# Robotic lawn mower: product brief

**Who and why**
- For home owners who want a lawn kept short without doing it themselves. The mower works unattended inside a buried boundary wire and charges itself at a dock.
- Volume: 20,000 a year.

**Performance**
- Covers a 1000 m² lawn within two days, charging included.
- Cutting width at least 160 mm.
- Cutting height adjustable by hand, from 25 mm or less to 50 mm or more, in steps of at most 8 mm.
- Travels at 0.3 m/s or more and climbs a 30 % slope.
- Runs 2.75 h on a charge, from an 18 V supply, at a mean draw of 33 W.

**Size and mass**
- At most 650 mm long, 430 mm wide and 280 mm high.
- At most 8.5 kg, and carried by one person.

**Environment**
- Outdoors all season, in sun, rain and wet clippings.
- Protected to IPX5, so that it can be hosed down.

**Safety**
- Meets EN 50636-2-107 for robotic mowers.
- Has a manual stop on top that works wherever it is pushed.
- Blades stand still within 2 s of a stop.
- Notices a collision from any level direction, and notices being lifted.

**Dock interface (fixed)**
- Two sprung poles, 28 mm between centres and 138 mm above the ground.
- They reach up to 40 mm into the mower's nose.
- They supply 21 V at 3 A.

**Service**
- The owner changes blades and battery with a screwdriver, without opening the electronics.

**Design reasoning**

**What the lawn asks for**

I start with area. A mower that wanders at random passes over most grass about three times, so 1000 m² means sweeping 3000 m². A 178 mm cut at 0.385 m/s sweeps 0.178 × 0.385 × 3600 = 247 m²/h, or about 12 h of mowing. With 2.75 h runs that is four to five runs. Recharging 5 Ah at 3 A takes 1.7 h or a little more each time, so the lawn is done in about 20 h.

The energy follows from 2.75 h at 33 W, which is 91 Wh. Ten 18650 cells, five in series and two in parallel, give 18 V and 5 Ah, or 90 Wh, which is just short.

For the slope I take 7.4 kg. On 30 % the weight pulls back with 21 N, and I allow 10 N for rolling in grass. At a wheel radius of 105 mm that is 3.3 N m, or 1.6 N m a wheel.

**Three points on the ground**

Two driven rear wheels and one front caster always stand on uneven turf, and they steer without a steering gear. Four wheels would need a suspension for that.

The wheels are 210 mm over the lugs. The gearmotors lie on the axle, and the tub bulges round them to 26 mm below it, which leaves 79 mm under the bulge. With 150 mm wheels that would be 49 mm, and the bulge would drag through grass left at the 60 mm setting.

Each wheel has a 42 mm brushless planetary gearmotor: 35 rpm, 2.5 N m rated, 6 N m peak. That covers the 1.6 N m. The 12 mm shaft also runs in a 6901 bearing in a housing outside the tub. With the whole weight on one wheel, tripled for a bump (220 N), the shaft sees about 50 MPa of bending where its drive flats begin.

The flats would crush a polypropylene hub. At 6 N m their edges press with about 70 MPa. A sintered steel hexagon, 18 mm across flats, spreads this to about 11 MPa.

The caster is a 90 mm roller, 58 mm wide, on one bent 7.94 mm rod that passes it on one side. Half the weight, tripled, on a 43 mm lever (41.5 sideways and 12.5 lengthwise, below the bend) gives about 96 MPa in S355. The rod slides 8 mm in its bearings, so a level lift lets it drop, and a magnet on its end reports that.

**A cutter that gives way**

A rigid bar 160 × 30 × 2 mm at 2800 rpm holds about 7 J. Three free-swinging blades of under 3 g hold about 0.6 J each, and fold back when they meet a stone. I choose the blades, on a moulded disc driven directly by a 40 W brushless motor. Their circle is 178 mm. The guard round them has a 131 mm radius, which leaves 15 mm to the inner faces of the wheels. Its rim hangs 7 mm below the blades.

For height setting I consider a vertical slide and a parallelogram. A slide needs long guides, and clippings get into them. Two links, 101 mm long and 26 mm apart, keep the disc level and turn only on pins. They swing 11.4° each way for ±20 mm.

A nose on the upper link rests on a helical cam under the dial. The cam rises 24 mm a turn, and the nose sits 54 mm along the 101 mm link, so each 40° click moves the cutter 5 mm. Nothing holds the cutter down, so it can ride over a bump.

The worst load on the links comes when the guard meets an obstacle with both wheels at peak: 2 × 6 / 0.105 = 114 N at the rim, 87 mm below the lower pins. That puts 114 × 87 / 26 = 380 N into the upper link, and 380 + 114 = 494 N into the lower. The front bracket therefore has hooks that stand in pockets in the tub's floor, besides its four screws.

**Keeping water out**

Sealing every device separately would mean dozens of joints. One ABS tub with one cover holds all the boards; the one that senses the boundary wire lies in the nose. The cutter's well and the battery bay are open pockets moulded up into it from below. A 4 mm sponge cord runs round the rim, and a tongue on the cover squeezes it by about a third. O-rings seal the dial, its shaft, the stop pin and the axle housings, and lip seals run on the wheel shafts. The cutter motor stands in its own closed cup, because it moves. A membrane vents the tub.

**A shell that feels**

A fixed shell with bumper switches has blind directions. I float the whole ASA shell on four coil springs of 2.4 mm wire, about 1.2 N/mm each. Fitted 3 mm short of their free length, they carry 4 × 1.2 × 3 = 14 N, about the shell's own weight. Rubber buffers stop it after 5 mm in any level direction. Washers on posts inside the springs stop it 3 mm up and 3 mm down, so the mower can be lifted by its shell without stretching a spring. Two magnets over three-axis Hall sensors tell a push from a lift.

The carrying bar at the tail must not meet a post before the shell has shifted. With a 10 mm lip it would end at most 2 mm ahead of the shell's tail. I make the lip 4 mm, which leaves 6 to 8 mm, more than the float. The bar's wall is 4 mm thick to make up for the narrow lip: with the mower hanging from it nose down, 73 N in the middle of the 118 mm between its inner screws gives about 23 MPa.

**A stop that must not jam**

The button is wide, so people will push its edge, 28 mm off the pin. In a 13.6 mm sleeve, with friction of 0.25, the pin would lock: 2 × 0.25 × 28 / 13.6 is just over 1. I add a second bearing below the switch, which guides the pin over about 49 mm and brings that figure to 0.3, or 0.35 at a corner of the face. The spring pushes back with 6 to 9 N. The switch opens nominally after 1.3 mm of the 3 mm stroke and drops the relay that feeds all the motors. A resistor and then a short across the phases brake the disc.

**Making it**

At 20,000 a year, injection moulding suits nearly all the body:
- ASA for shell, cover and controls.
- ABS for the tub and the plates under it.
- PA6-GF30 for links, housings and motor cup.
- PP for wheels, roller and guard, and with glass fibre for the carrying bar at the tail.
- Acetal for mount feet, height cam and switch holder.

Most walls are 2.5 mm thick, those of the shell 3 mm. The tyres are moulded on to the wheels. Blades and charging contacts are stamped, and the disc hub and dial shaft are turned. Motors, battery, bearings, seals, switch and magnets are bought.

**Assembly, leads and service**

The drives, the cutter motor on its links, and the caster go into the tub first, then boards and leads. The cover is built on the bench with dial, stop button and panel. One 12-core lead, 335 mm long, and two charging wires join it to the tub, so it can lie beside the tub while it is plugged in. The cutter's lead has a loop in the well for the full height travel. The shell comes last: a push on each corner latches its foot. Each blade has one screw. The battery lies behind the axle under a hatch with four.

**Check against the brief**

- Area: about 20 h of mowing and charging; to be tested on a real lawn.
- Cutting width: met, 178 mm where 160 is asked.
- Cutting height: met, 20 to 60 mm in 5 mm steps; the brief wants 25 to 50 mm in steps of at most 8. Play and flex let the disc hang an estimated 3 mm low, and 4 mm at the rear blade tip. That still leaves 56 mm at the top setting.
- Speed: met, 0.385 m/s at rated motor speed, above the 0.3 needed.
- Slope: torque is met, 1.6 of 2.5 N m. Grip on wet grass is to be tested.
- Run time: missed narrowly. The pack holds 90 Wh, and 90 / 33 = 2.73 h, even new and drained flat. Before release it needs 3 Ah cells, which make it 6 Ah and 108 Wh. The cutter alone gives 40 W at full load, so the 33 W mean relies on light, frequent cutting; to be tested.
- Size: met, about 563 × 381 × 253 mm within 650 × 430 × 280; the shell's float adds 5 mm level and 3 mm up.
- Mass: met at 7.4 kg of the 8.5 allowed, to be confirmed by weighing; one person can carry that by the bar at the tail.
- A season outdoors, and IPX5: to be tested.
- EN 50636-2-107: open until the carrying bar has the switch described below, since the standard requires lifting to be sensed; then to be tested.
- Blade stop: estimated at 1.1 s after the relay drops; to be tested.
- Manual stop: guided against edge pushes; to be tested with dirt on the pin.
- Collision and lift: missed at the wheels and the carrying bar, elsewhere sensed through shell and caster. The wheels stand about 15 mm outside the shell, so a knock on one from behind or from the side can go unnoticed. Between them a post meets the shell first, but the tail's lower edge is 105 mm up and the bar reaches down to 75 mm, so a low stone can meet the bar unnoticed. Before release the shell must reach round the outside and back of both wheels, and down behind the bar, for which the brief's 650 × 430 mm leaves room. Its shape there has to be worked out, so that it floats 5 mm clear of tyres and bar and still leaves a way in for the hand. The carrying bar has no sensor of its own. A lift by it must be recognised from pitch and unloaded wheels, which is the weakest of these signals; to be tested. On a 14 % descent the weight's pull already cancels the 10 N of rolling, so a lowered nose and idle wheels do not prove a lift. Before release the bar needs a switch that drops the stop relay once it carries weight. How the bar gives under that weight, and how the switch and its lead are sealed, has to be worked out.
- Dock: met. The strips are 16 mm wide at 28 mm centres, from 128 to about 149 mm high, and 32 mm behind the foremost point. With the shell at the forward end of its float they lie 32 + 5 = 37 mm deep, which leaves 3 mm of the poles' 40 mm to spare. Set 7 mm further back, close to the cover's rim, they would lie 44 mm deep there, out of reach. A ledge on the cover, 1.3 mm behind each strip, keeps the poles from bending it away. Docking is to be tested.
- Service: met, with a screwdriver and the cover shut.

The three changes due before release are not yet in the model: its pack has 5 Ah, its shell still leaves the wheels and the lower part of the bar uncovered, and its carrying bar has no switch.

design.py (build123d, millimetres) builds the pieces and their assembly, and ends with product, the parts list, where each made piece names the folder of its shop programs. Its other words: bodies: what moves as one, the first standing still; joins: how the copies of a body hold; joints: a tree, each at 0 in the pose drawn; holds_by: the pair that keeps a setting, or hand, or load; lifted: off the floor for this move; stops: copies that meet at the end of a range; loops: pins that close a linkage; followers: pushed along until they touch; rolls: how it runs on the floor; springs: their two ends; cables: drawn only; order: each copy with the way it comes from, and how far; show: about six seconds of the product at work; along: threaded on before the wire is fixed; flexes: a piece that bends as the hinge; yearly: how many are made in a year; spec: the ratings, loads, sizes and flows of such a product; turn: leaves its place by turning; drives: what moves each axis; tools: tool points with their payload. Part 1 of 4:

FILE: design.py
"""X is its left, y its rear; the origin lies on the ground under the rear axle."""

import functools
import math

from build123d import *


WALL = 2.5  # of most mouldings; the shell and the carrying bar have their own
DRAFT = 1  # degrees, on walls
RIB_DRAFT = 0.6  # on ribs, bosses and bores
SHUT_OFF = 3  # on edges along which the halves of a mould shut on each other
CORNER_R, ROOT_R = WALL / 2, 0.7  # inside corners between walls, and at the roots of ribs and bosses
PILOT, CLEAR, BOSS = 3.1, 4.4, 8.4  # for 3.9 thread-forming screws
SMALL_PILOT, SMALL_CLEAR, SMALL_BOSS = 2.3, 3.3, 6.2  # for 2.9 thread-forming screws

# Shell. Outlines are the corners (x, y, radius) of the left half, from nose to tail; profiles are (y, z).
# A level is (z at the axle line, rise a mm toward the tail).
SHELL_WALL = 3
SHELL_BASE, SHELL_OVER = 50, 262  # the bodies that make the shell run from below its hem to above its crown
CROWN = [(-430, 158), (-401, 173), (-306, 212), (-180, 242), (-70, 252), (20, 251), (70, 242), (124, 226), (160, 212)]
CROWN_CAMBER = 4000
SHOULDER = [(-430, 137), (-394, 155), (-287, 201), (-178, 232), (-72, 248), (20, 253), (160, 254)]
SHOULDER_X, SHOULDER_FALL = 100, 0.45  # where that profile holds, and its fall a mm outward
NOSE = [(-413, 45), (-412, 80), (-406, 150), (-401, 173), (-378, 265)]
NOSE_R = 280
SPINE = [(47, -438, 0), (108, -218, 700), (131, -70, 0)]
SPINE_Z = 200
SPINE_LEAN = 0.33  # inward a mm of height
SPINE_KNEE = 148
SIDE_X, SIDE_Z, SIDE_LEAN = 170.3, 205, 0.033
TAIL = [(147.5, 45), (147, 105), (145.5, 150), (137.5, 198), (124, 226), (98, 262)]
TAIL_R = 600
TAIL_SWEEP = 13.5  # degrees
TAIL_CORNER = 14
HAUNCH_FRONT = -150
HAUNCH_FACETS = [[(115, -116, 232), (156, -64, 232), (171, -84, 204)], [(162, 0, 226), (162, 50, 226), (170, 0, 219)], [(161, 99, 226), (170, 70, 216), (171.5, 112, 164)]]
POD = [((SHELL_BASE, 0), [(70, -405, 0), (176, -321, 62), (176, -60, 0)], (1, 0)),  # level, outline, (inset, drop) of the inner face in walls
       ((145, 0.125), [(70, -404, 0), (174, -321, 62), (173.5, -60, 0)], (1, 0)),
       ((219, 0.185), [(50, -408, 0), (172, -303, 66), (171, -60, 0)], (1, 0.35)),
       ((227, 0.13), [(50, -353, 0), (165, -281, 42), (163, -60, 0)], (0.55, 0.95)),
       ((236, 0.13), [(20, -316, 0), (100, -268, 12), (100, -60, 0)], (0.1, 1))]
POD_GROOVE, POD_GROOVE_LEVEL = [(92, -258, 0), (121, -230, 8), (137, -98, 0), (92, -98, 0)], (229, 0.135)
SKIRT = [((SHELL_BASE, 0), [(50, -422, 0), (190, -336, 95), (191, -121, 2), (150, -121, 0)], (1, 0)),
         ((144, 0.125), [(50, -414, 0), (186, -328, 80), (186, -122.5, 2), (150, -122.5, 0)], (1, 0.4)),
         ((153, 0.125), [(45, -402, 0), (165, -314, 58), (165, -124, 2), (150, -124, 0)], (0.4, 1))]
HEEL, HEEL_LEVEL = [(198, -155, 0), (198, -100, 0), (160, -100, 0)], (45, -0.28)  # the skirt's rear corner is cut away above its heel
ARCH = [(-116, 135), (-109, 160), (-95, 182), (-74, 201), (-54, 212), (-35, 216), (48, 216), (69, 210), (89, 192), (108, 166), (119, 140), (124, 120), (130, 109), (138, 105)]
HEM = [(-430, 80), (-402, 76), (-368, 70), (-330, 65), (-297, 62), (-280, 56), (-270, 56), (-264, 58)]
HEM_Z = 58
TOOTH_PITCH = 6.3
TOOTH_GAP = 2.8
TOOTH_H = 2
WELL = [((222, 0.04), [(0, -232, 110), (49, -221, 15), (60, 41, 10), (0, 46, 300)], (-1, 0)),
        ((225.5, 0.062), [(0, -233, 110), (49.5, -221.5, 15), (60.5, 41.5, 10), (0, 46.5, 300)], (-1, 0.6)),
        ((262, 0.062), [(0, -345, 110), (68, -322, 45), (100, 100, 40), (0, 112, 300)], (-0.6, 1))]
WELL_LIP, ARCH_FROM = (209, 0.01), 72  # the arches begin outside the well
CROWN_BLEND, CREASE_R, VALLEY_R = 20, 4, 6
CROWN_CREASE, TAIL_CREASE = [(84, -145, 246)], [(0, 124, 226)]  # a point on each crease that is rounded
SIDE_CREASES = [(70, -101, 246), (98, -216, 223), (108, -143, 235), (81, -325, 194), (186, -215, 117), (164, -166, 205), (170, 15, 219), (166, 105, 196)]
NOSE_CREASES, SOFT_CREASES = [(0, -401, 173), (62, -394, 172), (73, -394, 159), (78, -400, 107)], [(115, -352, 154), (125, -132, 211)]
INNER_CREASES = [(183, -213, 116), (162, -166, 202), (0, -398, 171), (71, -392, 158), (75, -397, 108), (167, -48, 216), (167, -75, 210), (81, -103, 246),
                 (96, -262, 199), (111, -247, 199), (124, -231, 199), (132, -167, 207), (0, -233, 209), (0, 48.5, 227), (158, 103, 221), (154, 100, 226),
                 (106, -143, 233), (97, -216, 221), (78, -323, 193), (167, 29, 218), (0, 122, 223.5)]
LABEL_HALF, LABEL_Z, LABEL_DEPTH = 90, (152, 200), 0.7
SLOT = [(76, 55, 0), (60, 155, 11)]  # (x, z, radius) of the notch for the nose frame

# Nose frame
FRAME_BAND = 8
FRAME_PROUD = 1  # of the shell
FRAME_BACK = -385
FRAME_FOOT = 78
FRAME_SCREW, FRAME_EAR_R = (84, -384), 6
FRAME_PROP = (30, 150, 20)  # x, foot and length of the shell's ribs that back its top
GRILLE_Z, GRILLE_SET_BACK, GRILLE_BOW = (88, 107.5), 8, 8
FIN_COUNT = 9
FIN_PITCH = 12
FIN_T = 3.4
FIN_Z = (69, 109.5)  # foot, top
FIN_TIP = -416  # y of the middle fin

# Shell mounts: the spring's centre, the pocket round it, the foot that latches in the pocket, and the cap on top
FRONT_MOUNT = (125, -285)
FRONT_POCKET = (46, 46)  # width, length
FRONT_POCKET_Z = (100, 122)  # lower edge, rim
FRONT_POCKET_TURN = -10  # degrees: it follows the shell's flank
FRONT_CAP_H = 8
FRONT_CAP_TURN = 49
REAR_MOUNT = (116, 99)
REAR_POCKET = (40, 46)
REAR_POCKET_Z = (88, 113)
REAR_CAP_H = 48
POCKET_SUNK = 2.5  # of its floor, above the lower edge
MOUNT_WEBS = [((84, -268), (109, -268), 112), ((76, -298), (106, -298), 112), ((78, 87), (98, 98), 88), ((92, 64), (103, 78), 88)]
MOUNT_SHELF, MOUNT_SHELF_FOOT = [(58, -322, 0), (82, -330, 14), (99, -298.5, 0), (122, -298.5, 0), (122, -270, 0), (107, -254, 14), (86, -246, 0)], 116  # from the rim to a front pocket
SPRING_D = 28
SPRING_WIRE = 2.4
SPRING_L = 57
SPRING_FREE = 60
SPRING_COILS = 14  # active
SPRING_TURN = 90  # of the wire's lower end on its foot
SPIGOT_H, SPIGOT_GRIP = 5, 0.08  # and how much it opens the spring's end coil
SPIGOT_BARB, SPIGOT_BARB_Z = 0.6, 3.1  # the spring's closed end coil is wound on behind four of them
SPIGOT_BORE = 19.5  # the foot's post moves 6.5 each way in it
SPIGOT_SLOTS = (5, 3.5, 18.5)  # x, width and reach of the slots under the barbs
FOOT_PLATE = (34.5, 40.6, 8)  # width, length, corner
POST_D, POST_KNEE = 15, 44  # the foot's post at its root, and the height from which it is slim
POST_WASHER = (3.2, 22, 1.2)  # bore, outside, thickness
LATCH_W, LATCH_T, LATCH_ROOT = 10, 1.6, 15  # width and thickness of a hairpin latch, and where it leaves the foot
LATCH_CATCH, LATCH_BARB = 3, 0.8  # height of its catch above the spring's seat, and reach into the pocket's notch
CAP_R, CAP_FLANGE_R = 20.5, 22
CAP_EAR = 33
CAP_EAR_R = 5.5
BOOT_BORE = 26.6  # the cuff is stretched 5 % over the spring
BOOT_L = 53
BOOT_WALL = 1.7
BOOT_R = 18.5
BOOT_CUFF = 20
BOOT_FOLDS = 4
BOSS_CORING = (30, 20.5, 13, 27.5, 30)  # depth of the holes in the shell's bosses, in the order of SHELL_BOSSES
FLOAT = 3  # that the shell rises and sinks at a mount, to its stops
BUMP = 5  # that it shifts in any level direction, to its buffers
BUFFERS = [(58, -250), (40, 74)]
BUFFER_POST, BUFFER_TOP = 20, 204
BUFFER = (19.6, 7, 3.2)  # bore, depth and wall of the rubber cap
BUFFER_RING_Z = 199  # foot of the shell's ring round it
MAGNET_D = 10
MAGNET_H = 3
MAGNET_Z = 201
MAGNET_CORING = (8, 31)  # depth of the hole behind each magnet
HALL_Y = (-240, 85)  # of the shell's magnets and their sensors

# Tub
RIM = [(31, -367, 12), (42, -337, 10), (69, -332, 12), (100, -228, 40), (100, 56, 30), (72, 111, 14)]
RIM_Z = 140
FLANGE = 7.2
FLANGE_H = 6.5
GROOVE = (0.3, 4.7)  # for the seal cord, from and to outside the wall
CORD_D = 4
TONGUE_H = 1.3
FRONT_FLOOR, REAR_FLOOR, FLOOR_STEP = 112, 86, (-52, -34)
GATE_PAD_Z = 79  # a flat for the sprue under the axle bulge
RIM_SCREWS, BAR_SCREWS, EAR_H = [(66, -343), (107, -241), (110.5, -145), (110.5, -48), (110.5, 46)], [(85, 108.5), (59, 121.5)], 16
BAR_GUSSET = (6, 26)  # from the screw to each side, and depth
CUTTER_WELL, WELL_ROOF = [(80, -253, 6), (80, -218, 15), (54, -160, 30), (54, -62, 15), (38, -38, 10)], 175
PACK = (99, 68, 41)  # ten 18650 cells
PACK_Y = 63.2
PACK_PLAY = 0.5
PACK_PAD, PACK_PAD_W = 4, 12  # thickness and width of the foam strip that holds it down
PACK_SOCKET, PACK_PLUG = (32, 59, 6), (16, 8, 25)  # x, y and depth; the size of the fixed plug that enters it
PLUG_FLANGE, PLUG_EARS = 138, 12  # its underside, and from the middle to each screw
BAY = (-PACK[0] / 2 - PACK_PLAY, PACK[0] / 2 + PACK_PLAY, PACK_Y - PACK[1] / 2 - PACK_PLAY, PACK_Y + PACK[1] / 2 + PACK_PLAY)
BAY_ROOF = 130
FINGER_ROOM = (68, 48, 81.5)  # x, front and rear of the hollow at each end of the pack
PLATE_SCREW, BLOCK_SCREW = (75, -270), (24, -353)
HATCH_SCREWS = [(82, 37), (63, 92), (-63, 31), (-63, 92)]
BLIND = 12.5  # depth of the pilot holes in the floor
CUTTER_LEAD, LEAD_D = (26, -53), 4
LID_HOLE, ROOF_HOLE = 25, 20  # for the lead's grommets; its plug, 17 over the corners, passes both, and the roof's grommet the lid
SIDE_BOSS = (-100, 125, 106)  # y, z and the end of a spare boss on each flank
LOOM_GUIDES = ((37, 52), (-140, -112), 8)  # x, y and height of the ribs on the well's roof
ROOF_RIBS, ROOF_RIB_T = (0, -30), 2  # degrees from x, and thickness, of the ribs under the roof at each side of the dial's boss

# Plates under the tub, and the carrying bar
PLATE = [(46, -324, 0), (50, -336, 3), (68, -346, 4), (76, -334, 6), (73, -318, 10), (87, -298, 20), (97, -211, 3)]
PLATE_Z, BAND_Z = 108, 102  # its underside ahead of the ramp, and behind it
PLATE_RAMP = (-260, -253)
PLATE_NOTCH = (33, -221)  # half width, front
HINGE_COVER, HINGE_COVER_T = (67, -232, 34), 2  # x, y and side of the clip-in cover under each hinge
HINGE_WINDOW = (6, -11, 4)  # half width, front and rear, from the cover's middle
PRY_NOTCH = (7, 3)  # half width, length
BRIDGE_W, BRIDGE_TOP = 8, 110  # the bar behind the window, which the cover's hooks grip
BLOCK, BLOCK_Z, BLOCK_HOLLOW = [(32, -369, 5), (42, -326, 2)], 101, 48
HATCH = [(58, 22, 8), (106, 38, 4), (106, 85, 4), (66, 104, 8)]
HATCH_Z = 81.3
HATCH_T = 2.7  # its plate, on which the gasket is squeezed by a third
HATCH_PANEL = (-56, 72, 27, 96)  # its raised middle
SKID_COUNT = 10
SKID_PITCH = 22.4
SKID_Y = (48, 88)
SKID_W = 7.5
SKID_H = 7
HATCH_RIBS, HATCH_RIB_PITCH = 7, 11  # across its inside
GASKET_W, GASKET_T = 3, 3  # soft closed-cell EPDM (20 kPa at 25 %), like the pack's strip
BAR = [(98, 90, 0), (86, 124, 16), (54, 135, 40)]
BAR_Z = 75
BAR_LIP, BAR_WALL = 4, 4  # the short lip keeps the bar further ahead of the shell's tail than the shell floats
BAR_RIBS = (-56, 0, 56)
BAR_FRONT = 106

# Drive wheels; z of a wheel runs outward from its inner face
AXLE_Z = 105
WHEEL_X = 146
WHEEL_W = 43
WHEEL_R = 105
RIM_R = 91.5
BARREL_R = 89.5
RIM_LIP = 3
TREAD_R = 95
RIDGE_R = 98
LUGS = 24  # in each of two rows
LUG_ROOT = 8.5
LUG_TIP = 3.5
SPOKES = 6
TYRE_DOTS = (93.2, 1.8, 1.5)  # radius, diameter and depth of the dimples in its outer side
KEY_W = 4  # keys under the tyre
KEY_H = 1.5
DISH = [(20, 35), (55, 40), (84, WHEEL_W)]  # (r, z) along a spoke
POCKET_FLOOR, POCKET_TOP = (27, (24, 8), (71, 15), 76), (44, (17.5, 2), (85, 5), 93)  # z, (r, half spoke) inside and outside, peak
HUB_Z = (3, 18)  # from, to
DRIVER_FLATS, DRIVER_FLANGE = 18, (25, 2)  # the steel hexagon that turns the wheel; diameter and thickness of its flange
NUT_WELL = 35
CAP_D = 37
CAP_FLAT = 0.5  # depth of a flat on its rim, which keeps the gate's scar clear of the wheel
CAP_BARB, CAP_CATCH = 0.7, 5.5  # height of the barb and of its bead, and their depth under the cap
GRIP = 2.9  # height of a band without draft that holds by a press
WHEEL_TURN = (25, 25)
MOTOR_X = 129  # of the gearbox's face
GEAR_D = 42  # 42 mm planetary gear motor
GEAR_L = 48
DRIVE_L = 92
PILOT_D = 24
GEAR_PCD = 35
SHAFT_D = 12
SEAT_D = 10
SEAT_FLATS = 8
WHEEL_THREAD = 8
SHAFT_L = 47.5
HOUSING = (28, 33)  # half height, half width
HOUSING_DEPTH = 26
HOUSING_PLATE = 3
HOUSING_RING = (54, 14)  # diameter, top
HOUSING_SCREW = (20, 25.5)  # from the axle, up and along
SEAL_D = 22  # shaft seal 12 x 22 x 7
SEAL_W = 7
COLLAR_BORE = 43.4
COLLAR_D = 49.6
AXLE_RING, AXLE_GLAND = (44, 2), (22.2, 24.9, 1.5)  # O-ring on the collar's end; radii and depth of its groove in the housing
HOUSING_CORNER_R = 0.9  # inside; it clears the tub's bosses
PAD_X = 100.5

# Caster
SWIVEL_Y = -292
TRAIL = 16  # of the axle behind the swivel
ROLLER_R = 45
ROLLER_W = 58
ROLLER_SEAM = 10
ROLLER_EDGE = 14
STEM_D = 7.94  # 5/16 in rod, which slides in the 608 bearings
STEM_DROP = 8  # when the nose is lifted
STEM_BEND = 12
STEM_ARM_Z = 97
STEM_SIDE = 41.5
STEM_TOP = 152
STEM_END = 32
SWIVEL_BEARINGS, ROLLER_BEARING, TOWER_D = (113, 133), 21, 27.4
TOWER_RIB, TOWER_RIB_ENDS = (2, 16), [(16, CUTTER_WELL[0][1]), (80, SWIVEL_Y)]  # thickness and height of the ribs that brace the caster's tower
TOWER_CAP = (27, 25, 1.2)  # bore, depth, wall
B608, B6901 = (8, 22, 7, 12.5), (12, 24, 6, 15.8)  # ISO 15: bore, outside, width, inner ring
CLIP_12, CLIP_7, CLIP_4, CLIP_PLAY = (12, 23, 1.3), (7, 14, 0.9), (4, 9, 0.7), 0.05  # DIN 6799: groove, outside, thickness

# Cutter, drawn at a cutting height of 40
CUT_Z, CUT_RANGE, CUTTER_Y = 40, 20, -97
BLADE = (35, 18, 0.6)  # length, width, thickness
BLADE_EYE = 10  # from the heel to the pivot
BLADE_HOLE = 6.3
BLADE_BEVEL = 17  # degrees
BLADE_R = 64  # of the pivots
BLADE_TURN = 19  # degrees
SEAT_Z, SHOULDER_D, SHOULDER_L = 41, 6, 1.2
DISC = [(24, 52), (53, 42), (83, 42)]  # (r, z) of the underside
DISC_T = 3
DISC_BOSS, DISC_NOSE = 17, 45  # diameter and underside of its middle
INSERT_D, INSERT_L = 5, 8
INSERT_TOP = SEAT_Z + INSERT_L  # it lies flush with the seat, so that the screw's shoulder bears on brass
HUB_SCREW_R = 13
HUB_SCREW_TURN = -12
DISC_HUB = [(13, 52), (35, 55), (16, 61), (0, 64.5)]  # (diameter, z at which it starts)
DRIVE_PIN, DRIVE_PIN_WALL = (3, 14), 0.6  # ISO 8752 spring pin across the motor's shaft
DRIVE_PIN_Z, DRIVE_SLOT = 63, 3.2  # and the width of the hub's slot for it
GUARD_R = 131
GUARD_Z = 33
GUARD_TOP_R = 113
GUARD_LIP = 8
GUARD_FRONT = -221
GUARD_HOLE = (36, -198)
GUARD_NOTCH = 9  # depth, in its front edge
GUARD_WALL = (31, 37, 8)  # half width, foot and corner of the wall that hangs there, ahead of the blades
GUARD_SCREW_R, GUARD_SCREW_TURNS = 37.5, (45, 135, 245, 295)
GUARD_EYE, GUARD_SPIGOT = 57, 6.6  # its hole round the motor's screws, and the cup's spigots that carry it
GUARD_FLOOR = [(-270, 61), (-191, 61), (-187, 64), (-60, 64), (-51, 54), (-22, 54), (-19, 51), (60, 51)]  # (y, z) of its underside
CUP_Z = 66.5
CUP_TOP = 133
CUP_BORE = 57.2
CUP_CORNER_R = 0.4  # of its floor; the motor's O-ring leaves room for no more
CUP_RIM = 66
LID_SCREW_R = 35.5
LID_SCREWS, LID_EAR_R = 4, 4.5
MOTOR_RING, MOTOR_GROOVE = (50, 1.5), (1.95, 1.15)  # O-ring under the motor; width and depth of its groove
LID_LEAD = (-10, 0)  # where the motor lead leaves
CUTTER_D = 54
CUTTER_L = 52
CUTTER_PCD = 44
CUTTER_SHAFT = 8

# Float links and height setting
HINGE_Y = -238
LINK_L = 101  # from pin to pin
LINK_Z = (120, 146)  # of the lower and upper pins
FRONT_EYE_X = 64
REAR_EYE_X = 36
EYE_D = 12
EYE_W = 11
CHEEK = 4
FORK_GAP = 11.8
PIN_D = 5
PIN_HEAD = (8, 1.5)  # diameter, height
PIN_L = 23
FIXED_PLAY, RUNNING_PLAY = 0.1, 0.2  # of the pins in the cheeks and in the links' eyes
# The cutter pulls the upper link and pushes the lower; each eye is set off by its play, so that the cutter hangs level
UPPER_EYES, LOWER_EYES = [((FRONT_EYE_X, way * RUNNING_PLAY / 2), (REAR_EYE_X, LINK_L - way * RUNNING_PLAY / 2)) for way in (1, -1)]
LINK_BAR = (24, 42)
FOOT_Y = 54  # the foot that lies on the cam
FOOT_Z = -6.5
FOOT_R = 2.5
BRACKET_TOP, BRACKET_Y, BRACKET_SCREWS = 160, (-249.5, -226), [(42, -242), (16, -231.5)]
HOOK_W, HOOK_Z, HOOK_PAD = 14, FRONT_FLOOR - 0.3, 0.7  # width and top of the hook under each fork, and how far its pad stands ahead of the bracket
HOOK_TAB, HOOK_REACH, HOOK_PLAY = (12, WALL), 4, (1, 0.2)  # the hook's tab; its height, and its play in the tub's floor along x and y
HOOK_Y = CUTTER_WELL[0][1] - WALL - (HOOK_TAB[1] + HOOK_PLAY[1]) / 2  # the tab stands just ahead of the well's wall
DIAL_Y, DIAL_RANGE, DIAL_STEPS = -166, 160, 9
CAM_R = 21
CAM_BASE_R = 24.5
CAM_WALL = 4
CAM_Z = 121
CAM_LEAD = 24  # rise in a whole turn
CAM_SWEEP = 170  # degrees each way
CAM_HUB = 13.5
DIAL_SHAFT_D = 8
DIAL_SHAFT_Z = (117, 208)
DIAL_FLAT = 3
DIAL_FLATS = (135, 193)  # where the lower flat ends and the upper begins
SHAFT_LEAD_IN = (2, 15, 1)  # for the shaft's O-ring, ISO 3601-2: length, angle and edge radius
GLAND_LEAD_IN = (0.8, 20)  # the same at the gland's mouth, and at the unloaded edge of the clip groove that the ring passes
FLAT_RAMP = 30  # degrees, at which the upper flat runs out, so that the O-ring meets no step
ROOF_BOSS, ROOF_BOSS_D = (168, 186), 16
BALL_D = 5
DETENT_R = 18
DIMPLE, DIMPLE_SLOPE = 0.6, 33  # that the ball rises into a dimple, and the slope of its cone
DETENT_SEAT = 202
DETENT_BOSS = 10.5
DETENT_TOP = 216.9
DIAL_HUB_Z = 195.5  # foot of the dial's hub, which is clipped under the cover and slides on to the shaft
DIAL_RING, DIAL_RING_Z = (14, 2), 204.6  # the O-ring round the dial's hub, and its ledge in the cover

# Cover and controls
DECK_Z, DECK_EDGE, COVER_NOSE = 194, 184, [(-400, 151), (-343, 151), (-262, 194)]
CONSOLE, CONSOLE_Z = (-52, 52, -216, 42), 202
PANEL = (-48, 48, -120, -48)
PANEL_Z = 204
OVERLAY = (-43, 43, -116, -56)
OVERLAY_T = 0.2
WINDOW = (-27, 27, -108, -86)  # for the display
KEYS_X = (-27, -9, 9, 27)
KEYS_Y = -72
KEY_HOLE = 15
KEY_HEIGHT, KEY_GAP = 9.5, 0.2
DIAL_R = 29
DIAL_SKIRT_R = 35
DIAL_Z = (203.5, 220)  # foot, top
SCALE_R = 44
LOBE_W = 13
LOBE_TURN = -35
STOP_Y = -4  # of its pin, under the middle of its face
STOP_TRAVEL = 3
STOP_BASE = (-42, 42, -41, 24)
STOP_TOP = (-28, 28, -23, 15)
STOP_SHOULDER = 209
STOP_TOP_LEVEL = (225, -0.22)  # z, rise
STOP_FIELD = (3.5, 0.7)  # margin and depth of the sunken field in its face
STOP_SCOOP = 33
STOP_RIBS = (-21, -7, 7, 21)
STOP_PIN, STOP_PIN_Z = (6, 5), (158, 222.5)  # diameters above and below its shoulder; foot and top
STOP_BOSS, STOP_KNURL = (10.5, 214.6), (215.5, 221.5)  # diameter and foot of the button's boss; from and to
STOP_SLEEVE = (194, 209.6)  # foot, top; with the holder's floor it guides the pin over 49
STOP_RING, STOP_GLAND = (6, 1.5), (8.6, 2)  # O-ring on the pin; diameter and depth of its room
STEM_RING, STEM_GLAND = (7.8, 1.5), (10.45, 2.2)  # the same on the dial shaft
STOP_SPRING = (14, 0.9)  # outside, wire
STOP_SPRING_TOP = 221
STOP_SPRING_COILING, DETENT_COILING = (3, 17), (7, 14.3)  # active coils and free length
HOLDER_Z = 190
HOLDER_SCREW_X = 22
HOLDER_BUSH = 5  # length of the pin's lower bearing
SWITCH_OFF, SWITCH_GAP = 6, 0.5  # of its plunger behind the pin, and under the pin's washer: it opens after 1.3 of the button's 3
VENT = (0, 60, 5)  # x, y and diameter of the hole by which the tub breathes and the buzzer sounds
VENT_PATCH = (14, 0.3)
RAIN = (8, 34)  # electrodes
CONTACT_SCREW = (14, -356)
CONTACT_W = 16
CONTACT_T = 0.5
CONTACT_Y = -384
CONTACT_LEDGE = (12, 1.3)  # width of the cover's ledge behind each contact, and the gap between them
CONTACT_FOOT = 128
CONTACT_PIP = 7  # from the screw to the pip that keeps it from turning
TERMINAL_PAD = 0.8
CONTACT_RING, CONTACT_GLAND = (3, 1), (5.6, 0.75)  # O-ring under a contact; diameter and depth of its room
CONTACT_BEND, CONTACT_CORNER, CONTACT_HOLES = 1.5, 2, (3.2, 3)

# Boards: outline (x0, x1, y0, y1), underside, holes
BOARD_T, BOARD_R, BOARD_HOLE = 1.6, 3, 3.2
MAIN_BOARD, MAIN_Z, MAIN_HOLES = (-70, 70, -30, 94), 150, [(42, 38), (42, 88)]
PANEL_BOARD, PANEL_HOLES = (-41, 41, -116, -57), [(36, -111), (36, -62)]
WIRE_BOARD, WIRE_Z, WIRE_HOLES = (-54, 54, -329, -308), 126, [(31, -318.5)]
HALL_BOARD, HALL_HOLES = (-24, 24, -9, 9), [(19, 0)]
HALL_BOARDS = [(HALL_Y[0], 182.9), (HALL_Y[1], 182.9), (SWIVEL_Y, 163)]  # y, underside: under the shell's two magnets, and over the caster's
SOCKETS = {"left motor": (63, 4), "right motor": (-63, 4), "cutter": (0, -23), "battery": (63, 54), "charge": (63, 72), "cover": (-48, -24), "wire": (-63, 46)}
LOOM_Z, LOOM_R, PLUG_Z = 181, 13, 166  # the looms lie on the well's roof
PANEL_SOCKETS = {"cover": (-37, -88), "rear hall": (-24, -61), "rain": (-13, -61), "stop": (-4, -61), "front hall": (-26, -112), "caster hall": (26, -112)}
WIRE_SOCKET, HALL_SOCKET = (-16, -318.5), (-9, 4)

# Sealed long-stroke microswitch: it opens 0.8 +- 0.3 into its plunger's travel
SWITCH_CASE = (18.5, 5.3, 7)  # length, thickness, height
SWITCH_PITCH, SWITCH_HOLE = 13, 3.3  # of its mounting holes, at half its height
SWITCH_PLUNGER, SWITCH_TRAVEL = (1.8, 3.5), 3.3  # diameter, and height at rest

# Washers: bore, outside, thickness
WASHER_8 = (8.4, 16, 1.6)  # ISO 7089
WASHER_4, WASHER_5, WASHER_6, WHEEL_WASHER = (4.3, 12, 1), (5.3, 15, 1), (6.4, 18, 1.6), (8.4, 24, 2)  # ISO 7093

# Crimp ring terminal M3
RING_TERMINAL_HOLE = 3.2  # hole in the ring
RING_TERMINAL_B = 5.7  # ring's outer diameter
RING_TERMINAL_T = 0.75  # ring thickness
RING_TERMINAL_F = 5  # from the stud's axis to the sleeve
RING_TERMINAL_H = 10  # sleeve length
RING_TERMINAL_BARREL = 3.3  # barrel's outer diameter; its bore is BARREL - 2 T
RING_TERMINAL_BARRELL = 4.8  # barrel length
RING_TERMINAL_SLEEVE = 4.3  # sleeve diameter before crimping

# Push-on axle cap for 8 mm
AXLE_CAP_AXLE = 7.88  # between its teeth, as they bite
AXLE_CAP_D = 16  # cap diameter
AXLE_CAP_H = 6.3  # cap height
AXLE_CAP_T = 0.4  # cap sheet
AXLE_CAP_SPRING = 0.25  # spring washer's sheet
AXLE_CAP_TEETH = 6  # teeth


def both(half):
    """A whole outline from its left half."""
    return list(half) + [(-x, y, r) for x, y, r in reversed(half) if x]


def mirrored(spots):
    return [(side * x, y) for side in (1, -1) for x, y in spots]


def oblong(x0, x1, y0, y1, r=0):
    return [(x1, y0, r), (x1, y1, r), (x0, y1, r), (x0, y0, r)]


def centred(w, d, r=0):
    return oblong(-w / 2, w / 2, -d / 2, d / 2, r)


def around(r, angles, x=0, y=0):
    return [(x + r * math.cos(math.radians(a)), y + r * math.sin(math.radians(a))) for a in angles]


def slope(degrees):
    return math.tan(math.radians(degrees))


def outline(corners, inset=0, level=(0, 0)):
    """The wire round anticlockwise corners (x, y, radius), moved inward by inset, on a level (z, rise along y)."""
    stretch = math.hypot(1, level[1])
    spots = [Vector(x, y * stretch) for x, y, _ in corners]
    bends = []
    for k, (spot, (_, _, r)) in enumerate(zip(spots, corners)):
        a, b = (spot - spots[k - 1]).normalized(), (spots[(k + 1) % len(spots)] - spot).normalized()
        turn = math.atan2(a.cross(b).Z, a.dot(b))
        inward = Vector(-a.Y - b.Y, a.X + b.X).normalized()
        spot += inward * (inset / math.cos(turn / 2))
        r = max(r - math.copysign(1, turn) * inset, 0.3) if r else 0
        reach = r * abs(math.tan(turn / 2))
        bends.append((spot - a * reach, spot + inward * math.copysign(r / math.cos(turn / 2) - r, turn), spot + b * reach, r))
    edges = []
    for (start, middle, end, r), after in zip(bends, bends[1:] + bends[:1]):
        if r:
            edges.append(Edge.make_three_point_arc(start, middle, end))
        edges.append(Edge.make_line(end, after[0]))
    return Plane((0, 0, level[0]), (1, 0, 0), (0, -level[1], 1)) * Wire(edges)


def tiers(corners, *steps):
    """One outline lofted through steps (z, inset)."""
    return Solid.make_loft([outline(corners, inset, (z, 0)) for z, inset in steps], ruled=True)


def prism(corners, z0, z1, draft=DRAFT, inset=0):
    """An outline that holds at z0 and narrows toward z1."""
    return tiers(corners, (z0, inset), (z1, inset + abs(z1 - z0) * slope(draft)))


def pin(d, z0, z1, x=0, y=0, draft=RIB_DRAFT):
    """A round boss or bore that has its diameter at z0 and narrows toward z1."""
    at = Plane((x, y, z0), (1, 0, 0), (0, 0, z1 - z0))
    return Solid.make_cone(d / 2, d / 2 - abs(z1 - z0) * slope(draft), abs(z1 - z0), at) if draft else Solid.make_cylinder(d / 2, abs(z1 - z0), at)


def pins(d, z0, z1, spots, draft=RIB_DRAFT):
    return [pin(d, z0, z1, x, y, draft) for x, y in spots]


def rib(a, b, thick, z0, z1, draft=RIB_DRAFT):
    """A wall from a to b in plan, that has its thickness at z0."""
    side = Vector(a[1] - b[1], b[0] - a[0]).normalized() * (thick / 2)
    return prism([(p[0] + k * side.X, p[1] + k * side.Y, 0) for p, k in ((a, -1), (b, -1), (b, 1), (a, 1))], z0, z1, draft)


def slab(x0, x1, y0, y1, z0, z1):
    return Solid.make_box(x1 - x0, y1 - y0, z1 - z0, Plane((x0, y0, z0)))


def cross_pin(d, x0, x1, y, z, draft=0):
    """As pin, but along x."""
    return Plane.YZ * pin(d, x0, x1, y, z, draft)


def across(profile, x0=-250, x1=250):
    """A side profile (y, z), drawn out along x."""
    return Solid.extrude(Face(Wire.make_polygon([(x0, y, z) for y, z in profile])), (x1 - x0, 0, 0))


def spun(profile):
    """A half section (r, z) or (r, z, radius), revolved about z."""
    return Solid.revolve(Face(Plane.XZ * outline([(*p, 0)[:3] for p in profile])), 360, Axis.Z)


def pair(solid):
    return [solid, solid.mirror(Plane.YZ)]


def turned(solid, angles):
    return [solid.rotate(Axis.Z, a) for a in angles]


def steps(count, first=0):
    return [first + 360 * k / count for k in range(count)]


def corners_of(body, way):
    """The edges at which two faces meet at 50 degrees or more: inside corners with way -1, outside ones with 1."""
    sides = {}
    for face in body.faces():
        for edge in face.edges():
            sides.setdefault(edge, []).append((face.normal_at(edge @ 0.5), edge % 0.5))
    return ShapeList(edge for edge, ((a, run), *others) in sides.items() for b, _ in others
                     if way * a.cross(b).dot(run) > 0 and a.get_angle(b) >= 50)


def at_height(edges, *heights):
    """Those of the edges that lie level at one of the heights."""
    return ShapeList(edge for edge in edges for z in heights if all(abs((edge @ u).Z - z) < 0.01 for u in (0, 0.5, 1)))


def off_axis(edge):
    """How far the middle of an edge lies from the z axis."""
    return math.hypot((edge @ 0.5).X, (edge @ 0.5).Y)


def rounded(body, z, radius=CORNER_R):
    """A body with its edges at height z rounded."""
    return body.fillet(radius, at_height(body.edges(), z))


def inside_of(profile, wall):
    """A profile moved to the right of its run by wall."""
    moved = []
    for k, (y, z) in enumerate(profile):
        (y0, z0), (y1, z1) = profile[max(k - 1, 0)], profile[min(k + 1, len(profile) - 1)]
        run = math.hypot(y1 - y0, z1 - z0)
        moved.append((y + wall * (z1 - z0) / run, z - wall * (y1 - y0) / run))
    return moved


def beyond(profile, x, dy, dz):
    """The face between a smooth profile and its ends moved by dy and dz."""
    line = [Vector(x, y, z) for y, z in profile]
    corners = [line[-1], line[-1] + Vector(0, dy, dz), line[0] + Vector(0, dy, dz), line[0]]
    return Face(Wire([Edge.make_spline(line), *(Edge.make_line(a, b) for a, b in zip(corners, corners[1:]))]))


def bowed(face, y, half_angle):
    """A face on the centre plane, swept to both sides about an upright axis at y."""
    axis = Axis((0, y, 0), (0, 0, 1))
    return Solid.revolve(face.rotate(axis, -half_angle), 2 * half_angle, axis)


def before_nose(wall):
    return bowed(beyond(inside_of(NOSE, wall), 0, -110, 0), NOSE[1][0] + NOSE_R, 24)


def creased(rows, wall):
    """A body lofted from crease to crease, or the room inside it."""
    return Solid.make_loft([outline(both(half), inset * wall, (z - drop * wall, rise)) for (z, rise), half, (inset, drop) in rows], ruled=True)


def above_facet(points, wall):
    a, b, c = map(Vector, points)
    up = (b - a).cross(c - a).normalized()
    up *= math.copysign(1, up.Z)
    return Plane((a + b + c) / 3 - up * wall, z_dir=up) * slab(-400, 400, -400, 400, 0, 200)


def haunch_section(y, z, wall):
    x, sweep = SIDE_X + SIDE_LEAN * (SIDE_Z - z) - wall, math.radians(TAIL_SWEEP)
    peak = y + TAIL_R * (1 / math.cos(sweep) - 1)
    return outline(both([(x, HAUNCH_FRONT + wall, 0), (x, peak - x * math.tan(sweep), TAIL_CORNER - wall), (0, peak, TAIL_R)]), level=(z, 0))


def well_pocket(wall):
    lip = (WELL_LIP, WELL[0][1], (-1, 0))
    return creased([lip, *WELL[1:]], wall)


def creases(body, spots):
    """The edges whose middles lie nearest to the spots, on both sides."""
    middles = {edge: [edge @ u for u in (0.35, 0.5, 0.65)] for edge in body.edges()}
    return list(dict.fromkeys(min(middles, key=lambda edge: min((p - Vector(side * x, y, z)).length for p in middles[edge])) for x, y, z in spots for side in (1, -1)))


def haunch_body(wall):
    return Solid.make_loft([haunch_section(y, z, wall) for y, z in inside_of(TAIL, -wall)])


@functools.cache
def shell_body(wall):
    """The outer shape of the shell, or with wall the room inside it."""
    with BuildPart() as hull:
        add(haunch_body(wall))
        add(pair(above_facet(HAUNCH_FACETS[0], wall)), mode=Mode.SUBTRACT)
        knee = SPINE_LEAN * (SPINE_KNEE - SPINE_Z) + wall
        add(tiers(both(SPINE), (SHELL_BASE - 2, knee - 5), (SPINE_KNEE, knee), (SHELL_OVER, SPINE_LEAN * (SHELL_OVER - SPINE_Z) + wall)))
        camber = Axis((0, 0, CROWN[4][1] - CROWN_CAMBER), (0, 1, 0))
        add(Solid.revolve(beyond(inside_of(CROWN, wall), 0, 0, 130).rotate(camber, -3), 6, camber), mode=Mode.SUBTRACT)
        shoulder = [(y, z + SHOULDER_FALL * (SHOULDER_X - 20)) for y, z in inside_of(SHOULDER, wall * math.hypot(1, SHOULDER_FALL))]
        add(pair(Solid.extrude(beyond(shoulder, 20, 0, 180), (180, 0, -180 * SHOULDER_FALL))), mode=Mode.SUBTRACT)
        if not wall:
            fillet(creases(hull.part, CROWN_CREASE), CROWN_BLEND)
            fillet(creases(hull.part, TAIL_CREASE), CREASE_R)
        for facet in HAUNCH_FACETS[1:]:
            add(pair(above_facet(facet, wall)), mode=Mode.SUBTRACT)
    with BuildPart() as pods:
        add(creased(POD, wall))
        z, rise = POD_GROOVE_LEVEL
        groove = Solid.make_loft([outline(POD_GROOVE, -wall / 3, (z - wall, rise)), outline(POD_GROOVE, -wall / 3 - 8, (z - wall + 14, rise))], ruled=True)
        add(pair(groove), mode=Mode.SUBTRACT)
    with BuildPart() as skirt:
        add(creased(SKIRT, wall))
        z, rise = HEEL_LEVEL
        add(pair(Solid.make_loft([outline(HEEL, -wall, (z - wall, rise)), outline(HEEL, -wall - 4, (z + 80, rise))], ruled=True)), mode=Mode.SUBTRACT)
    with BuildPart() as body:
        add(hull.part)
        add(pods.part)
        add(skirt.part)
        add([before_nose(wall), well_pocket(wall)], mode=Mode.SUBTRACT)
        if not wall:
            for spots, radius in ((SIDE_CREASES, CREASE_R), (NOSE_CREASES, CREASE_R), (SOFT_CREASES, VALLEY_R)):
                fillet(creases(body.part, spots), radius)
        else:
            fillet(creases(body.part, INNER_CREASES), wall / 2)
    return body.part


def hem_notches():
    """The gaps between the teeth on the left front hem."""
    path = Wire(outline(both(SKIRT[0][1]), 2).edges()[:3])
    notches = []
    for k in range(int(path.length / TOOTH_PITCH)):
        spot, way = path @ (k * TOOTH_PITCH / path.length), path % (k * TOOTH_PITCH / path.length)
        if spot.X > SLOT[0][0] + 2 and spot.Y < HEM[-2][0]:
            (y0, z0), (y1, z1) = next((a, b) for a, b in zip(HEM, HEM[1:]) if a[0] <= spot.Y < b[0])
            z = z0 + (z1 - z0) * (spot.Y - y0) / (y1 - y0)
            notches.append(rib((spot.X - 9 * way.Y, spot.Y + 9 * way.X), (spot.X + 9 * way.Y, spot.Y - 9 * way.X), TOOTH_GAP + 0.8, z - 2, z + TOOTH_H, 10))
    return notches


def shell_openings(reach=250):
    """All that is cut from the shell's lower edge: hem, wheel arches and nose notch."""
    arch = [Vector(-reach, y, z) for y, z in ARCH]
    rest = [(reach, ARCH[-1][1]), (reach, -reach), (-2 * reach, -reach), (-2 * reach, HEM[0][1]), *HEM, (ARCH[0][0] - (ARCH[0][1] - HEM_Z) * slope(SHUT_OFF), HEM_Z)]
    rest = [arch[-1], *(Vector(-reach, y, z) for y, z in rest), arch[0]]
    edges = [Edge.make_spline(arch[:6], tangents=[arch[1] - arch[0], (0, 1, 0)]), Edge.make_line(arch[5], arch[6]),
             Edge.make_spline(arch[6:], tangents=[(0, 1, 0), (0, 1, 0)]), *(Edge.make_line(a, b) for a, b in zip(rest, rest[1:]))]
    middle = slab(-ARCH_FROM, ARCH_FROM, ARCH[0][0], ARCH[-1][0], MAGNET_Z - 5, SHELL_OVER)
    x, y, z = SPRING_SEATS[1]
    rings = pair(pin(SPIGOT_BORE + 2 * WALL + 1, z + POST_H, MAGNET_Z, x, y, 0))  # those over the rear mounts hang below the arches' edge
    return [Solid.extrude(Face(Wire(edges)), (2 * reach, 0, 0)) - [middle, *rings], Plane.XZ * prism(both(SLOT), 392, 2 * reach, 0)]


def cap_ears(centre, turn):
    return around(CAP_EAR, (turn, turn + 180), *centre)


SEAT_RISE = POCKET_SUNK + 2 * WALL  # from a pocket's lower edge to the spring's seat
POST_H = SPRING_L + WALL + FLOAT  # from that seat to the washer on the foot's post
SPRING_SEATS = [(*FRONT_MOUNT, FRONT_POCKET_Z[0] + SEAT_RISE), (*REAR_MOUNT, REAR_POCKET_Z[0] + SEAT_RISE)]
FRONT_CAP_TOP, REAR_CAP_TOP = (z + SPRING_L + height for (_, _, z), height in zip(SPRING_SEATS, (FRONT_CAP_H, REAR_CAP_H)))
SHELL_BOSSES = [([FRAME_SCREW], FRAME_FOOT + WALL), (cap_ears(FRONT_MOUNT, FRONT_CAP_TURN), FRONT_CAP_TOP), (cap_ears(REAR_MOUNT, 0), REAR_CAP_TOP)]
BUFFER_D = BUFFER[0] + 2 * BUFFER[2]


def hanging_ring(bore, x, y, foot):
    """A tube that hangs from the shell's roof."""
    return pin(bore + 3.4, foot, SHELL_OVER, x, y, -RIB_DRAFT) - pin(bore, foot, SHELL_OVER, x, y)


def label_recess():
    """The sunken field for the rating plate; its upper edge runs out upright, in the line of draw."""
    low, high = [(y + (y1 - y) * (z - z0) / (z1 - z0), z) for z in LABEL_Z for (y, z0), (y1, z1) in zip(TAIL, TAIL[1:]) if z0 <= z < z1]
    face = Face(Wire.make_polygon([(0, high[0] - 0.5, low[1]), (0, high[0] - 0.8, high[1] + 12), (0, low[0] + 6, high[1] + 12), (0, low[0] + 6, low[1] - 2)]))
    return bowed(face, low[0] - TAIL_R, math.degrees(LABEL_HALF / TAIL_R)) - haunch_body(LABEL_DEPTH)


def shell_room():
    """The room inside the shell, less its bosses."""
    feet = [(x, y, z) for spots, z in SHELL_BOSSES for x, y in spots]
    bosses = [boss for (x, y, z), depth in zip(feet, BOSS_CORING) for boss in pair(pin(BOSS, z, SHELL_OVER, x, y, -RIB_DRAFT) - pin(PILOT, z, z + depth, x, y))]
    for y, depth in zip(HALL_Y, MAGNET_CORING):
        bosses.append(pin(MAGNET_D + 4, MAGNET_Z, SHELL_OVER, 0, y, -RIB_DRAFT) - [pin(MAGNET_D + 0.15, MAGNET_Z, MAGNET_Z + MAGNET_H, 0, y, 0), pin(MAGNET_D - 1.2, MAGNET_Z, MAGNET_Z + depth, 0, y)])
    rings = [hanging_ring(BUFFER_D + 2 * BUMP + 0.1, x, y, BUFFER_RING_Z) for x, y in mirrored(BUFFERS)]
    for x, y, z in SPRING_SEATS:  # they land on the mounts' washers, and so press the feet home
        rings += pair(hanging_ring(SPIGOT_BORE, x, y, z + POST_H + POST_WASHER[2] + FLOAT))
    x, foot, length = FRAME_PROP
    y = FRAME_BACK - GRILLE_BOW + (x + 1.2) ** 2 / (2 * NOSE_R) + 0.25
    bosses += pair(rib((x, y), (x, y + length), 2, foot, SHELL_OVER, -RIB_DRAFT) & across([(y - 5, foot), (y + 5, foot), (y + length + 5, foot + 36), (y + length + 5, 200), (y - 5, 200)]))
    with BuildPart() as room:
        add(shell_body(SHELL_WALL))
        add(rings, mode=Mode.SUBTRACT)
        fillet(room.edges(Select.NEW), ROOT_R)
        add(bosses, mode=Mode.SUBTRACT)
    return room.part


def make_shell():
    with BuildPart() as shell:
        add(shell_body(0))
        add(shell_room(), mode=Mode.SUBTRACT)
        add([*shell_openings(), label_recess()], mode=Mode.SUBTRACT)
        add([n for notch in hem_notches() for n in pair(notch)], mode=Mode.SUBTRACT)
    return shell.part

def forward(corners, y0, y1, draft=DRAFT, inset=0):
    """An outline (x, z, radius) that holds at y0 and narrows toward y1."""
    return Plane.XZ * prism(corners, -y0, -y1, draft, inset)


def frame_bounds():
    """All that the frame's band hides from the front."""
    return forward(both(SLOT), FRAME_BACK, FIN_TIP, SHUT_OFF, -0.6) & across([(FRAME_BACK, FRAME_FOOT), (FRAME_BACK, 170), (FIN_TIP, 170), (FIN_TIP, FRAME_FOOT + 0.4)])


def behind_grille():
    """The frame's back is bowed like its front."""
    return pin(2 * NOSE_R, 0, SHELL_OVER, 0, FRAME_BACK - GRILLE_BOW + NOSE_R, 0)


def make_nose_frame():
    x, y = FRAME_SCREW
    with BuildPart() as channel:  # behind the band
        add(frame_bounds())
        add(forward(both(SLOT), FRAME_BACK, FIN_TIP, -DRAFT, FRAME_BAND - WALL + 0.4), mode=Mode.SUBTRACT)
        add(before_nose(WALL - FRAME_PROUD), mode=Mode.SUBTRACT)
        add(across([(FRAME_BACK + 1, 60), (FRAME_BACK + 1, FRAME_FOOT + WALL), (FIN_TIP, FRAME_FOOT + WALL + 0.4), (FIN_TIP, 60)]), mode=Mode.SUBTRACT)
    with BuildPart() as bar:
        add(forward(oblong(-64, 64, *GRILLE_Z, 4), FRAME_BACK, FIN_TIP))
        add(before_nose(GRILLE_SET_BACK), mode=Mode.SUBTRACT)
        for k in range(FIN_COUNT):
            at = (k - FIN_COUNT // 2) * FIN_PITCH
            sweep_ = at * at / (2 * NOSE_R)
            back, tip = FRAME_BACK - GRILLE_BOW + sweep_ + 0.5, FIN_TIP + sweep_
            side = [(FRAME_BACK, 60), (FRAME_BACK, 112), (tip + 8, 112), (tip, 103), (tip + 6, 60)]
            add(forward(oblong(at - FIN_T / 2, at + FIN_T / 2, *FIN_Z), back, FIN_TIP - 1) & across(side))
    with BuildPart() as hollow:
        add(forward(oblong(-70, 70, *GRILLE_Z), FRAME_BACK, FIN_TIP, inset=WALL))
        add(forward(both(SLOT), FRAME_BACK, FIN_TIP, DRAFT, FRAME_BAND + 0.6), mode=Mode.INTERSECT)
        add(before_nose(GRILLE_SET_BACK + WALL), mode=Mode.SUBTRACT)
    with BuildPart() as frame:
        add(frame_bounds())
        add(before_nose(-FRAME_PROUD), mode=Mode.SUBTRACT)
        add(forward(both(SLOT), FRAME_BACK + 1, FIN_TIP, -DRAFT, FRAME_BAND + 0.4), mode=Mode.SUBTRACT)
        add(bar.part)
        add([channel.part, hollow.part, behind_grille()], mode=Mode.SUBTRACT)
        fillet([edge for edge in corners_of(frame.part, -1) if edge.length > 2 * WALL], ROOT_R)
        ear = prism([(x + FRAME_EAR_R, y - FRAME_EAR_R, 5.5), (x + FRAME_EAR_R, y + FRAME_EAR_R, 5.5), (x - 17, y + FRAME_EAR_R, 3), (x - 17, y - FRAME_EAR_R, 0)], FRAME_FOOT, FRAME_FOOT + WALL, 0)
        top, fall = FRAME_FOOT + WALL, 10 * slope(RIB_DRAFT)
        add(pair(ear & across([(FRAME_BACK - 10, 60), (FRAME_BACK + 10, 60), (FRAME_BACK + 10, top - fall), (FRAME_BACK, top), (FRAME_BACK - 10, top - fall)])))
        add(pins(CLEAR, FRAME_FOOT, FRAME_FOOT + WALL, mirrored([FRAME_SCREW]), 0), mode=Mode.SUBTRACT)
    return frame.part


SPIGOT_R = (SPRING_D + SPIGOT_GRIP) / 2 - SPRING_WIRE


def spigot_slots(z0, z1, reach=SPIGOT_R + 1.4, core=SPIGOT_R - 0.1, draft=SHUT_OFF):
    """Four slots beside a spigot, which narrow from the back of its seat at z0: they drain the seat, and let the mould form the barbs."""
    (x, wide, _), flare = SPIGOT_SLOTS, (WALL + SPIGOT_BARB_Z) * slope(draft)
    return [rib((j * x, k * x), (j * x, k * (reach + flare)), wide + 2 * flare, z0, z1, draft) - pin(2 * core, z0, z1, draft=0) for j in (1, -1) for k in (1, -1)]


def spigot():
    """The hollow stud on z = 0 that a mount spring grips, with the barbs that hold its end coil down."""
    r, z, lead, bore = SPIGOT_R, SPIGOT_BARB_Z, SPIGOT_H - 0.4, SPIGOT_BORE / 2
    ring = spun([(r - 1, z - 0.2), (r, z - 0.2), (r + SPIGOT_BARB, z), (r + SPIGOT_BARB - 0.05, z + 0.5), (r, lead), (r - 1, lead)])
    return spun([(bore, -1), (r, -1), (r, lead), (r - 0.4, SPIGOT_H), (bore + 0.1, SPIGOT_H)]).fuse(*(ring & slot for slot in spigot_slots(-WALL, SPIGOT_H, core=r - 1)))


LATCH_WALL = FRONT_POCKET[1] / 2 - WALL  # from the spring's centre to the inside of a pocket's end walls


def latch():
    """A hairpin that goes down through the pocket's floor, and up again to catch in the notch of its end wall."""
    root, out, low = LATCH_ROOT, FOOT_PLATE[1] / 2, -SEAT_RISE + 0.5
    tip, leg = LATCH_WALL + LATCH_BARB, out - LATCH_T
    section = [(root - 0.1, 0, 0), (root, low, 1.8), (out, low, 1.8), (out + 0.1, LATCH_CATCH - 5, 0), (tip, LATCH_CATCH - 0.6, 0), (tip + 0.02, LATCH_CATCH, 0), (leg + 0.25, LATCH_CATCH, 0),
               (leg, low + LATCH_T, 0.7), (root + LATCH_T, low + LATCH_T, 0.7), (root + LATCH_T - 0.1, 0, 0)]
    half = LATCH_W / 2
    return Solid.extrude(Face(Plane.YZ.offset(-half) * outline(section)), (LATCH_W, 0, 0)) & prism(oblong(-half, half, 0, 2 * out), LATCH_CATCH, low, SHUT_OFF)


def make_mount_foot():
    """Its origin lies under the spring. The washer on its post ties the cap to it."""
    slim, gap = SMALL_BOSS / 2, LATCH_W / 2 + 1.2
    with BuildPart() as foot:
        add(rounded(prism(centred(*FOOT_PLATE), 0, -WALL), -WALL))
        add(turned(slab(-gap, gap, LATCH_ROOT + LATCH_T - 0.1, FOOT_PLATE[1], -WALL, 0), (0, 180)), mode=Mode.SUBTRACT)
        add(spigot())
        add(spun([(0, 0), (POST_D / 2, 0), (slim + 0.2, POST_KNEE), (slim, POST_H), (0, POST_H)]))
        add([spun([(0, -WALL), (POST_D / 2 - 2, -WALL), (slim - 1.5, POST_KNEE), (slim - 1.7, POST_H - 11.5), (0, POST_H - 11.5)]), pin(SMALL_PILOT + 0.05, POST_H, POST_H - 10)], mode=Mode.SUBTRACT)
        add(spigot_slots(-WALL, 0), mode=Mode.SUBTRACT)
        add(turned(latch(), (0, 180)))
    return foot.part


def mount_cap(height):
    """Its origin lies on top of the spring."""
    with BuildPart() as cap:
        add(pin(2 * CAP_R, height, 0))
        with BuildSketch(Plane.XY.offset(height)):
            Circle(CAP_FLANGE_R)
            SlotCenterToCenter(2 * CAP_EAR, 2 * CAP_EAR_R)
        extrude(amount=-WALL)
        for side in (1, -1):
            for y in (-4.6, 4.6):
                add(rib((side * (CAP_R - 2), y), (side * (CAP_EAR - 4), y), 1.6, height - 1, height - 7))
        add(spigot().mirror(Plane.XY))
        add([pin(2 * (CAP_R - WALL), height, WALL), pin(SPIGOT_BORE, 0, WALL, draft=-RIB_DRAFT), *spigot_slots(WALL, 0)], mode=Mode.SUBTRACT)
        add(pins(CLEAR, height, height - WALL, cap_ears((0, 0), 0), 0), mode=Mode.SUBTRACT)
    return cap.part


def make_front_mount_cap():
    return mount_cap(FRONT_CAP_H)


def make_rear_mount_post():
    return mount_cap(REAR_CAP_H)


def coil(outer, wire, length):
    with BuildPart() as spring:
        with BuildSketch():
            Circle(outer / 2)
            Circle(outer / 2 - wire, mode=Mode.SUBTRACT)
        extrude(amount=length)
    return spring.part


def make_mount_spring():
    return coil(SPRING_D, SPRING_WIRE, SPRING_L)


def boot_line(out):
    """(r, z, radius) up the boot's inside, or so many walls further out."""
    cuff, free, pitch, shift = BOOT_BORE / 2, SPRING_D / 2 + 0.5, (BOOT_L - BOOT_CUFF - 3) / BOOT_FOLDS, out * BOOT_WALL
    folds = [((BOOT_R - BOOT_WALL if k % 2 else free) + shift, BOOT_CUFF + k * pitch / 2, 0.8) for k in range(2 * BOOT_FOLDS + 1)]
    return [(cuff + shift, 0), (cuff + shift, BOOT_CUFF / 3), (free + shift, BOOT_CUFF / 2), *folds, (free + shift, BOOT_L)]


def make_mount_boot():
    with BuildPart() as boot:
        add(spun(boot_line(1) + boot_line(0)[::-1]))
    return boot.part


def mount_block(place, size, bottom, top, inset=0):
    """The outside of a spring pocket, or with inset its inside."""
    return place * prism(centred(*size, 10), bottom, top, -DRAFT, inset)


def above_pocket(place, size, bottom, top):
    """The room that is kept free from a spring pocket's rim up to the tub's."""
    return place * prism(centred(*size, 10), top, RIM_Z, -SHUT_OFF, (bottom - top) * slope(DRAFT))


MOUNTS = [(Pos(FRONT_MOUNT) * Rot(0, 0, FRONT_POCKET_TURN), FRONT_POCKET, FRONT_POCKET_Z), (Pos(REAR_MOUNT), REAR_POCKET, REAR_POCKET_Z)]
AXLE_BOSSES = [(j * HOUSING_SCREW[1], AXLE_Z + k * HOUSING_SCREW[0]) for j in (1, -1) for k in (1, -1)]


def latch_notches(bottom):
    """Through the floor and the end walls of a spring pocket."""
    half = LATCH_W / 2 + 0.2
    return turned(prism(oblong(-half, half, LATCH_ROOT - 0.2, LATCH_WALL + WALL + 1), bottom + SEAT_RISE + LATCH_CATCH + 0.2, bottom, -SHUT_OFF), (0, 180))


def bay_outline(out=0):
    """The battery bay with a finger hollow at each end, or a line so far outside it."""
    (_, x, y0, y1), (reach, front, rear) = BAY, FINGER_ROOM
    return both([(x + out, y0 - out, 3 + out), (x + out, front - out, 3), (reach + out, front - out, 6 + out), (reach + out, rear + out, 6 + out), (x + out, rear + out, 3), (x + out, y1 + out, 3 + out)])


PLUG_SPOTS = [(PACK_SOCKET[0], PACK_SOCKET[1] + side * PLUG_EARS) for side in (1, -1)]


def tub_body(wall):
    """The outside of the tub, or with wall the room in it."""
    front, rear = FLOOR_STEP
    with BuildPart() as body:
        add(prism(both(RIM), RIM_Z, REAR_FLOOR + wall, inset=wall))
        add(across([(-400, FRONT_FLOOR + wall), (front + wall / 2, FRONT_FLOOR + wall), (rear + 1.2 * wall + 6, REAR_FLOOR - 8.7), (-400, REAR_FLOOR - 8.7)]), mode=Mode.SUBTRACT)
    return body.part


def axle_bulge(wall):
    """The tub's floor bulges under the gear motors."""
    reach = RIM[3][0] - 1.5 - 1.2 * wall
    return cross_pin(GEAR_D + 8 - 2 * wall, -reach, reach, 0, AXLE_Z) & slab(-reach, reach, -30, 30, 70, REAR_FLOOR + wall + CORNER_R)


def cutter_well(wall):
    """The room in the cutter's well, or with wall its outside."""
    foot, top = REAR_FLOOR - 1, WELL_ROOF + wall
    return rounded(prism(both(CUTTER_WELL), foot, top, inset=(foot - FRONT_FLOOR) * slope(DRAFT) - wall), top, CORNER_R + wall)


def battery_bay(wall):
    """The same for the battery."""
    return rounded(prism(bay_outline(wall), BAY_ROOF + wall, REAR_FLOOR - 1, -DRAFT), BAY_ROOF + wall, CORNER_R + wall)


def hook_pockets(wall):
    """The pockets in the floor for the link bracket's hooks, or with wall their outside."""
    size = [tab + play + 2 * wall for tab, play in zip(HOOK_TAB, HOOK_PLAY)]
    return pair(Pos(FRONT_EYE_X, HOOK_Y) * prism(centred(*size, wall), FRONT_FLOOR, FRONT_FLOOR + HOOK_REACH + wall, RIB_DRAFT))


def roof_ribs():
    """The dial's boss under the roof, and the ribs that carry the cutter's weight from it to the well's walls."""
    reach, top = CUTTER_WELL[0][0] + 10, WELL_ROOF + 1
    with BuildPart() as ribs:
        add([pin(2 * reach + 10, WELL_ROOF, top, 0, DIAL_Y), pin(ROOF_BOSS_D, top, ROOF_BOSS[0], 0, DIAL_Y)])
        add([rib((0, DIAL_Y), end, ROOF_RIB_T, top, ROOF_BOSS[0]) for end in mirrored(around(reach, ROOF_RIBS, 0, DIAL_Y))])
        fillet(corners_of(ribs.part, -1), ROOT_R)
    return ribs.part & cutter_well(WALL / 2)
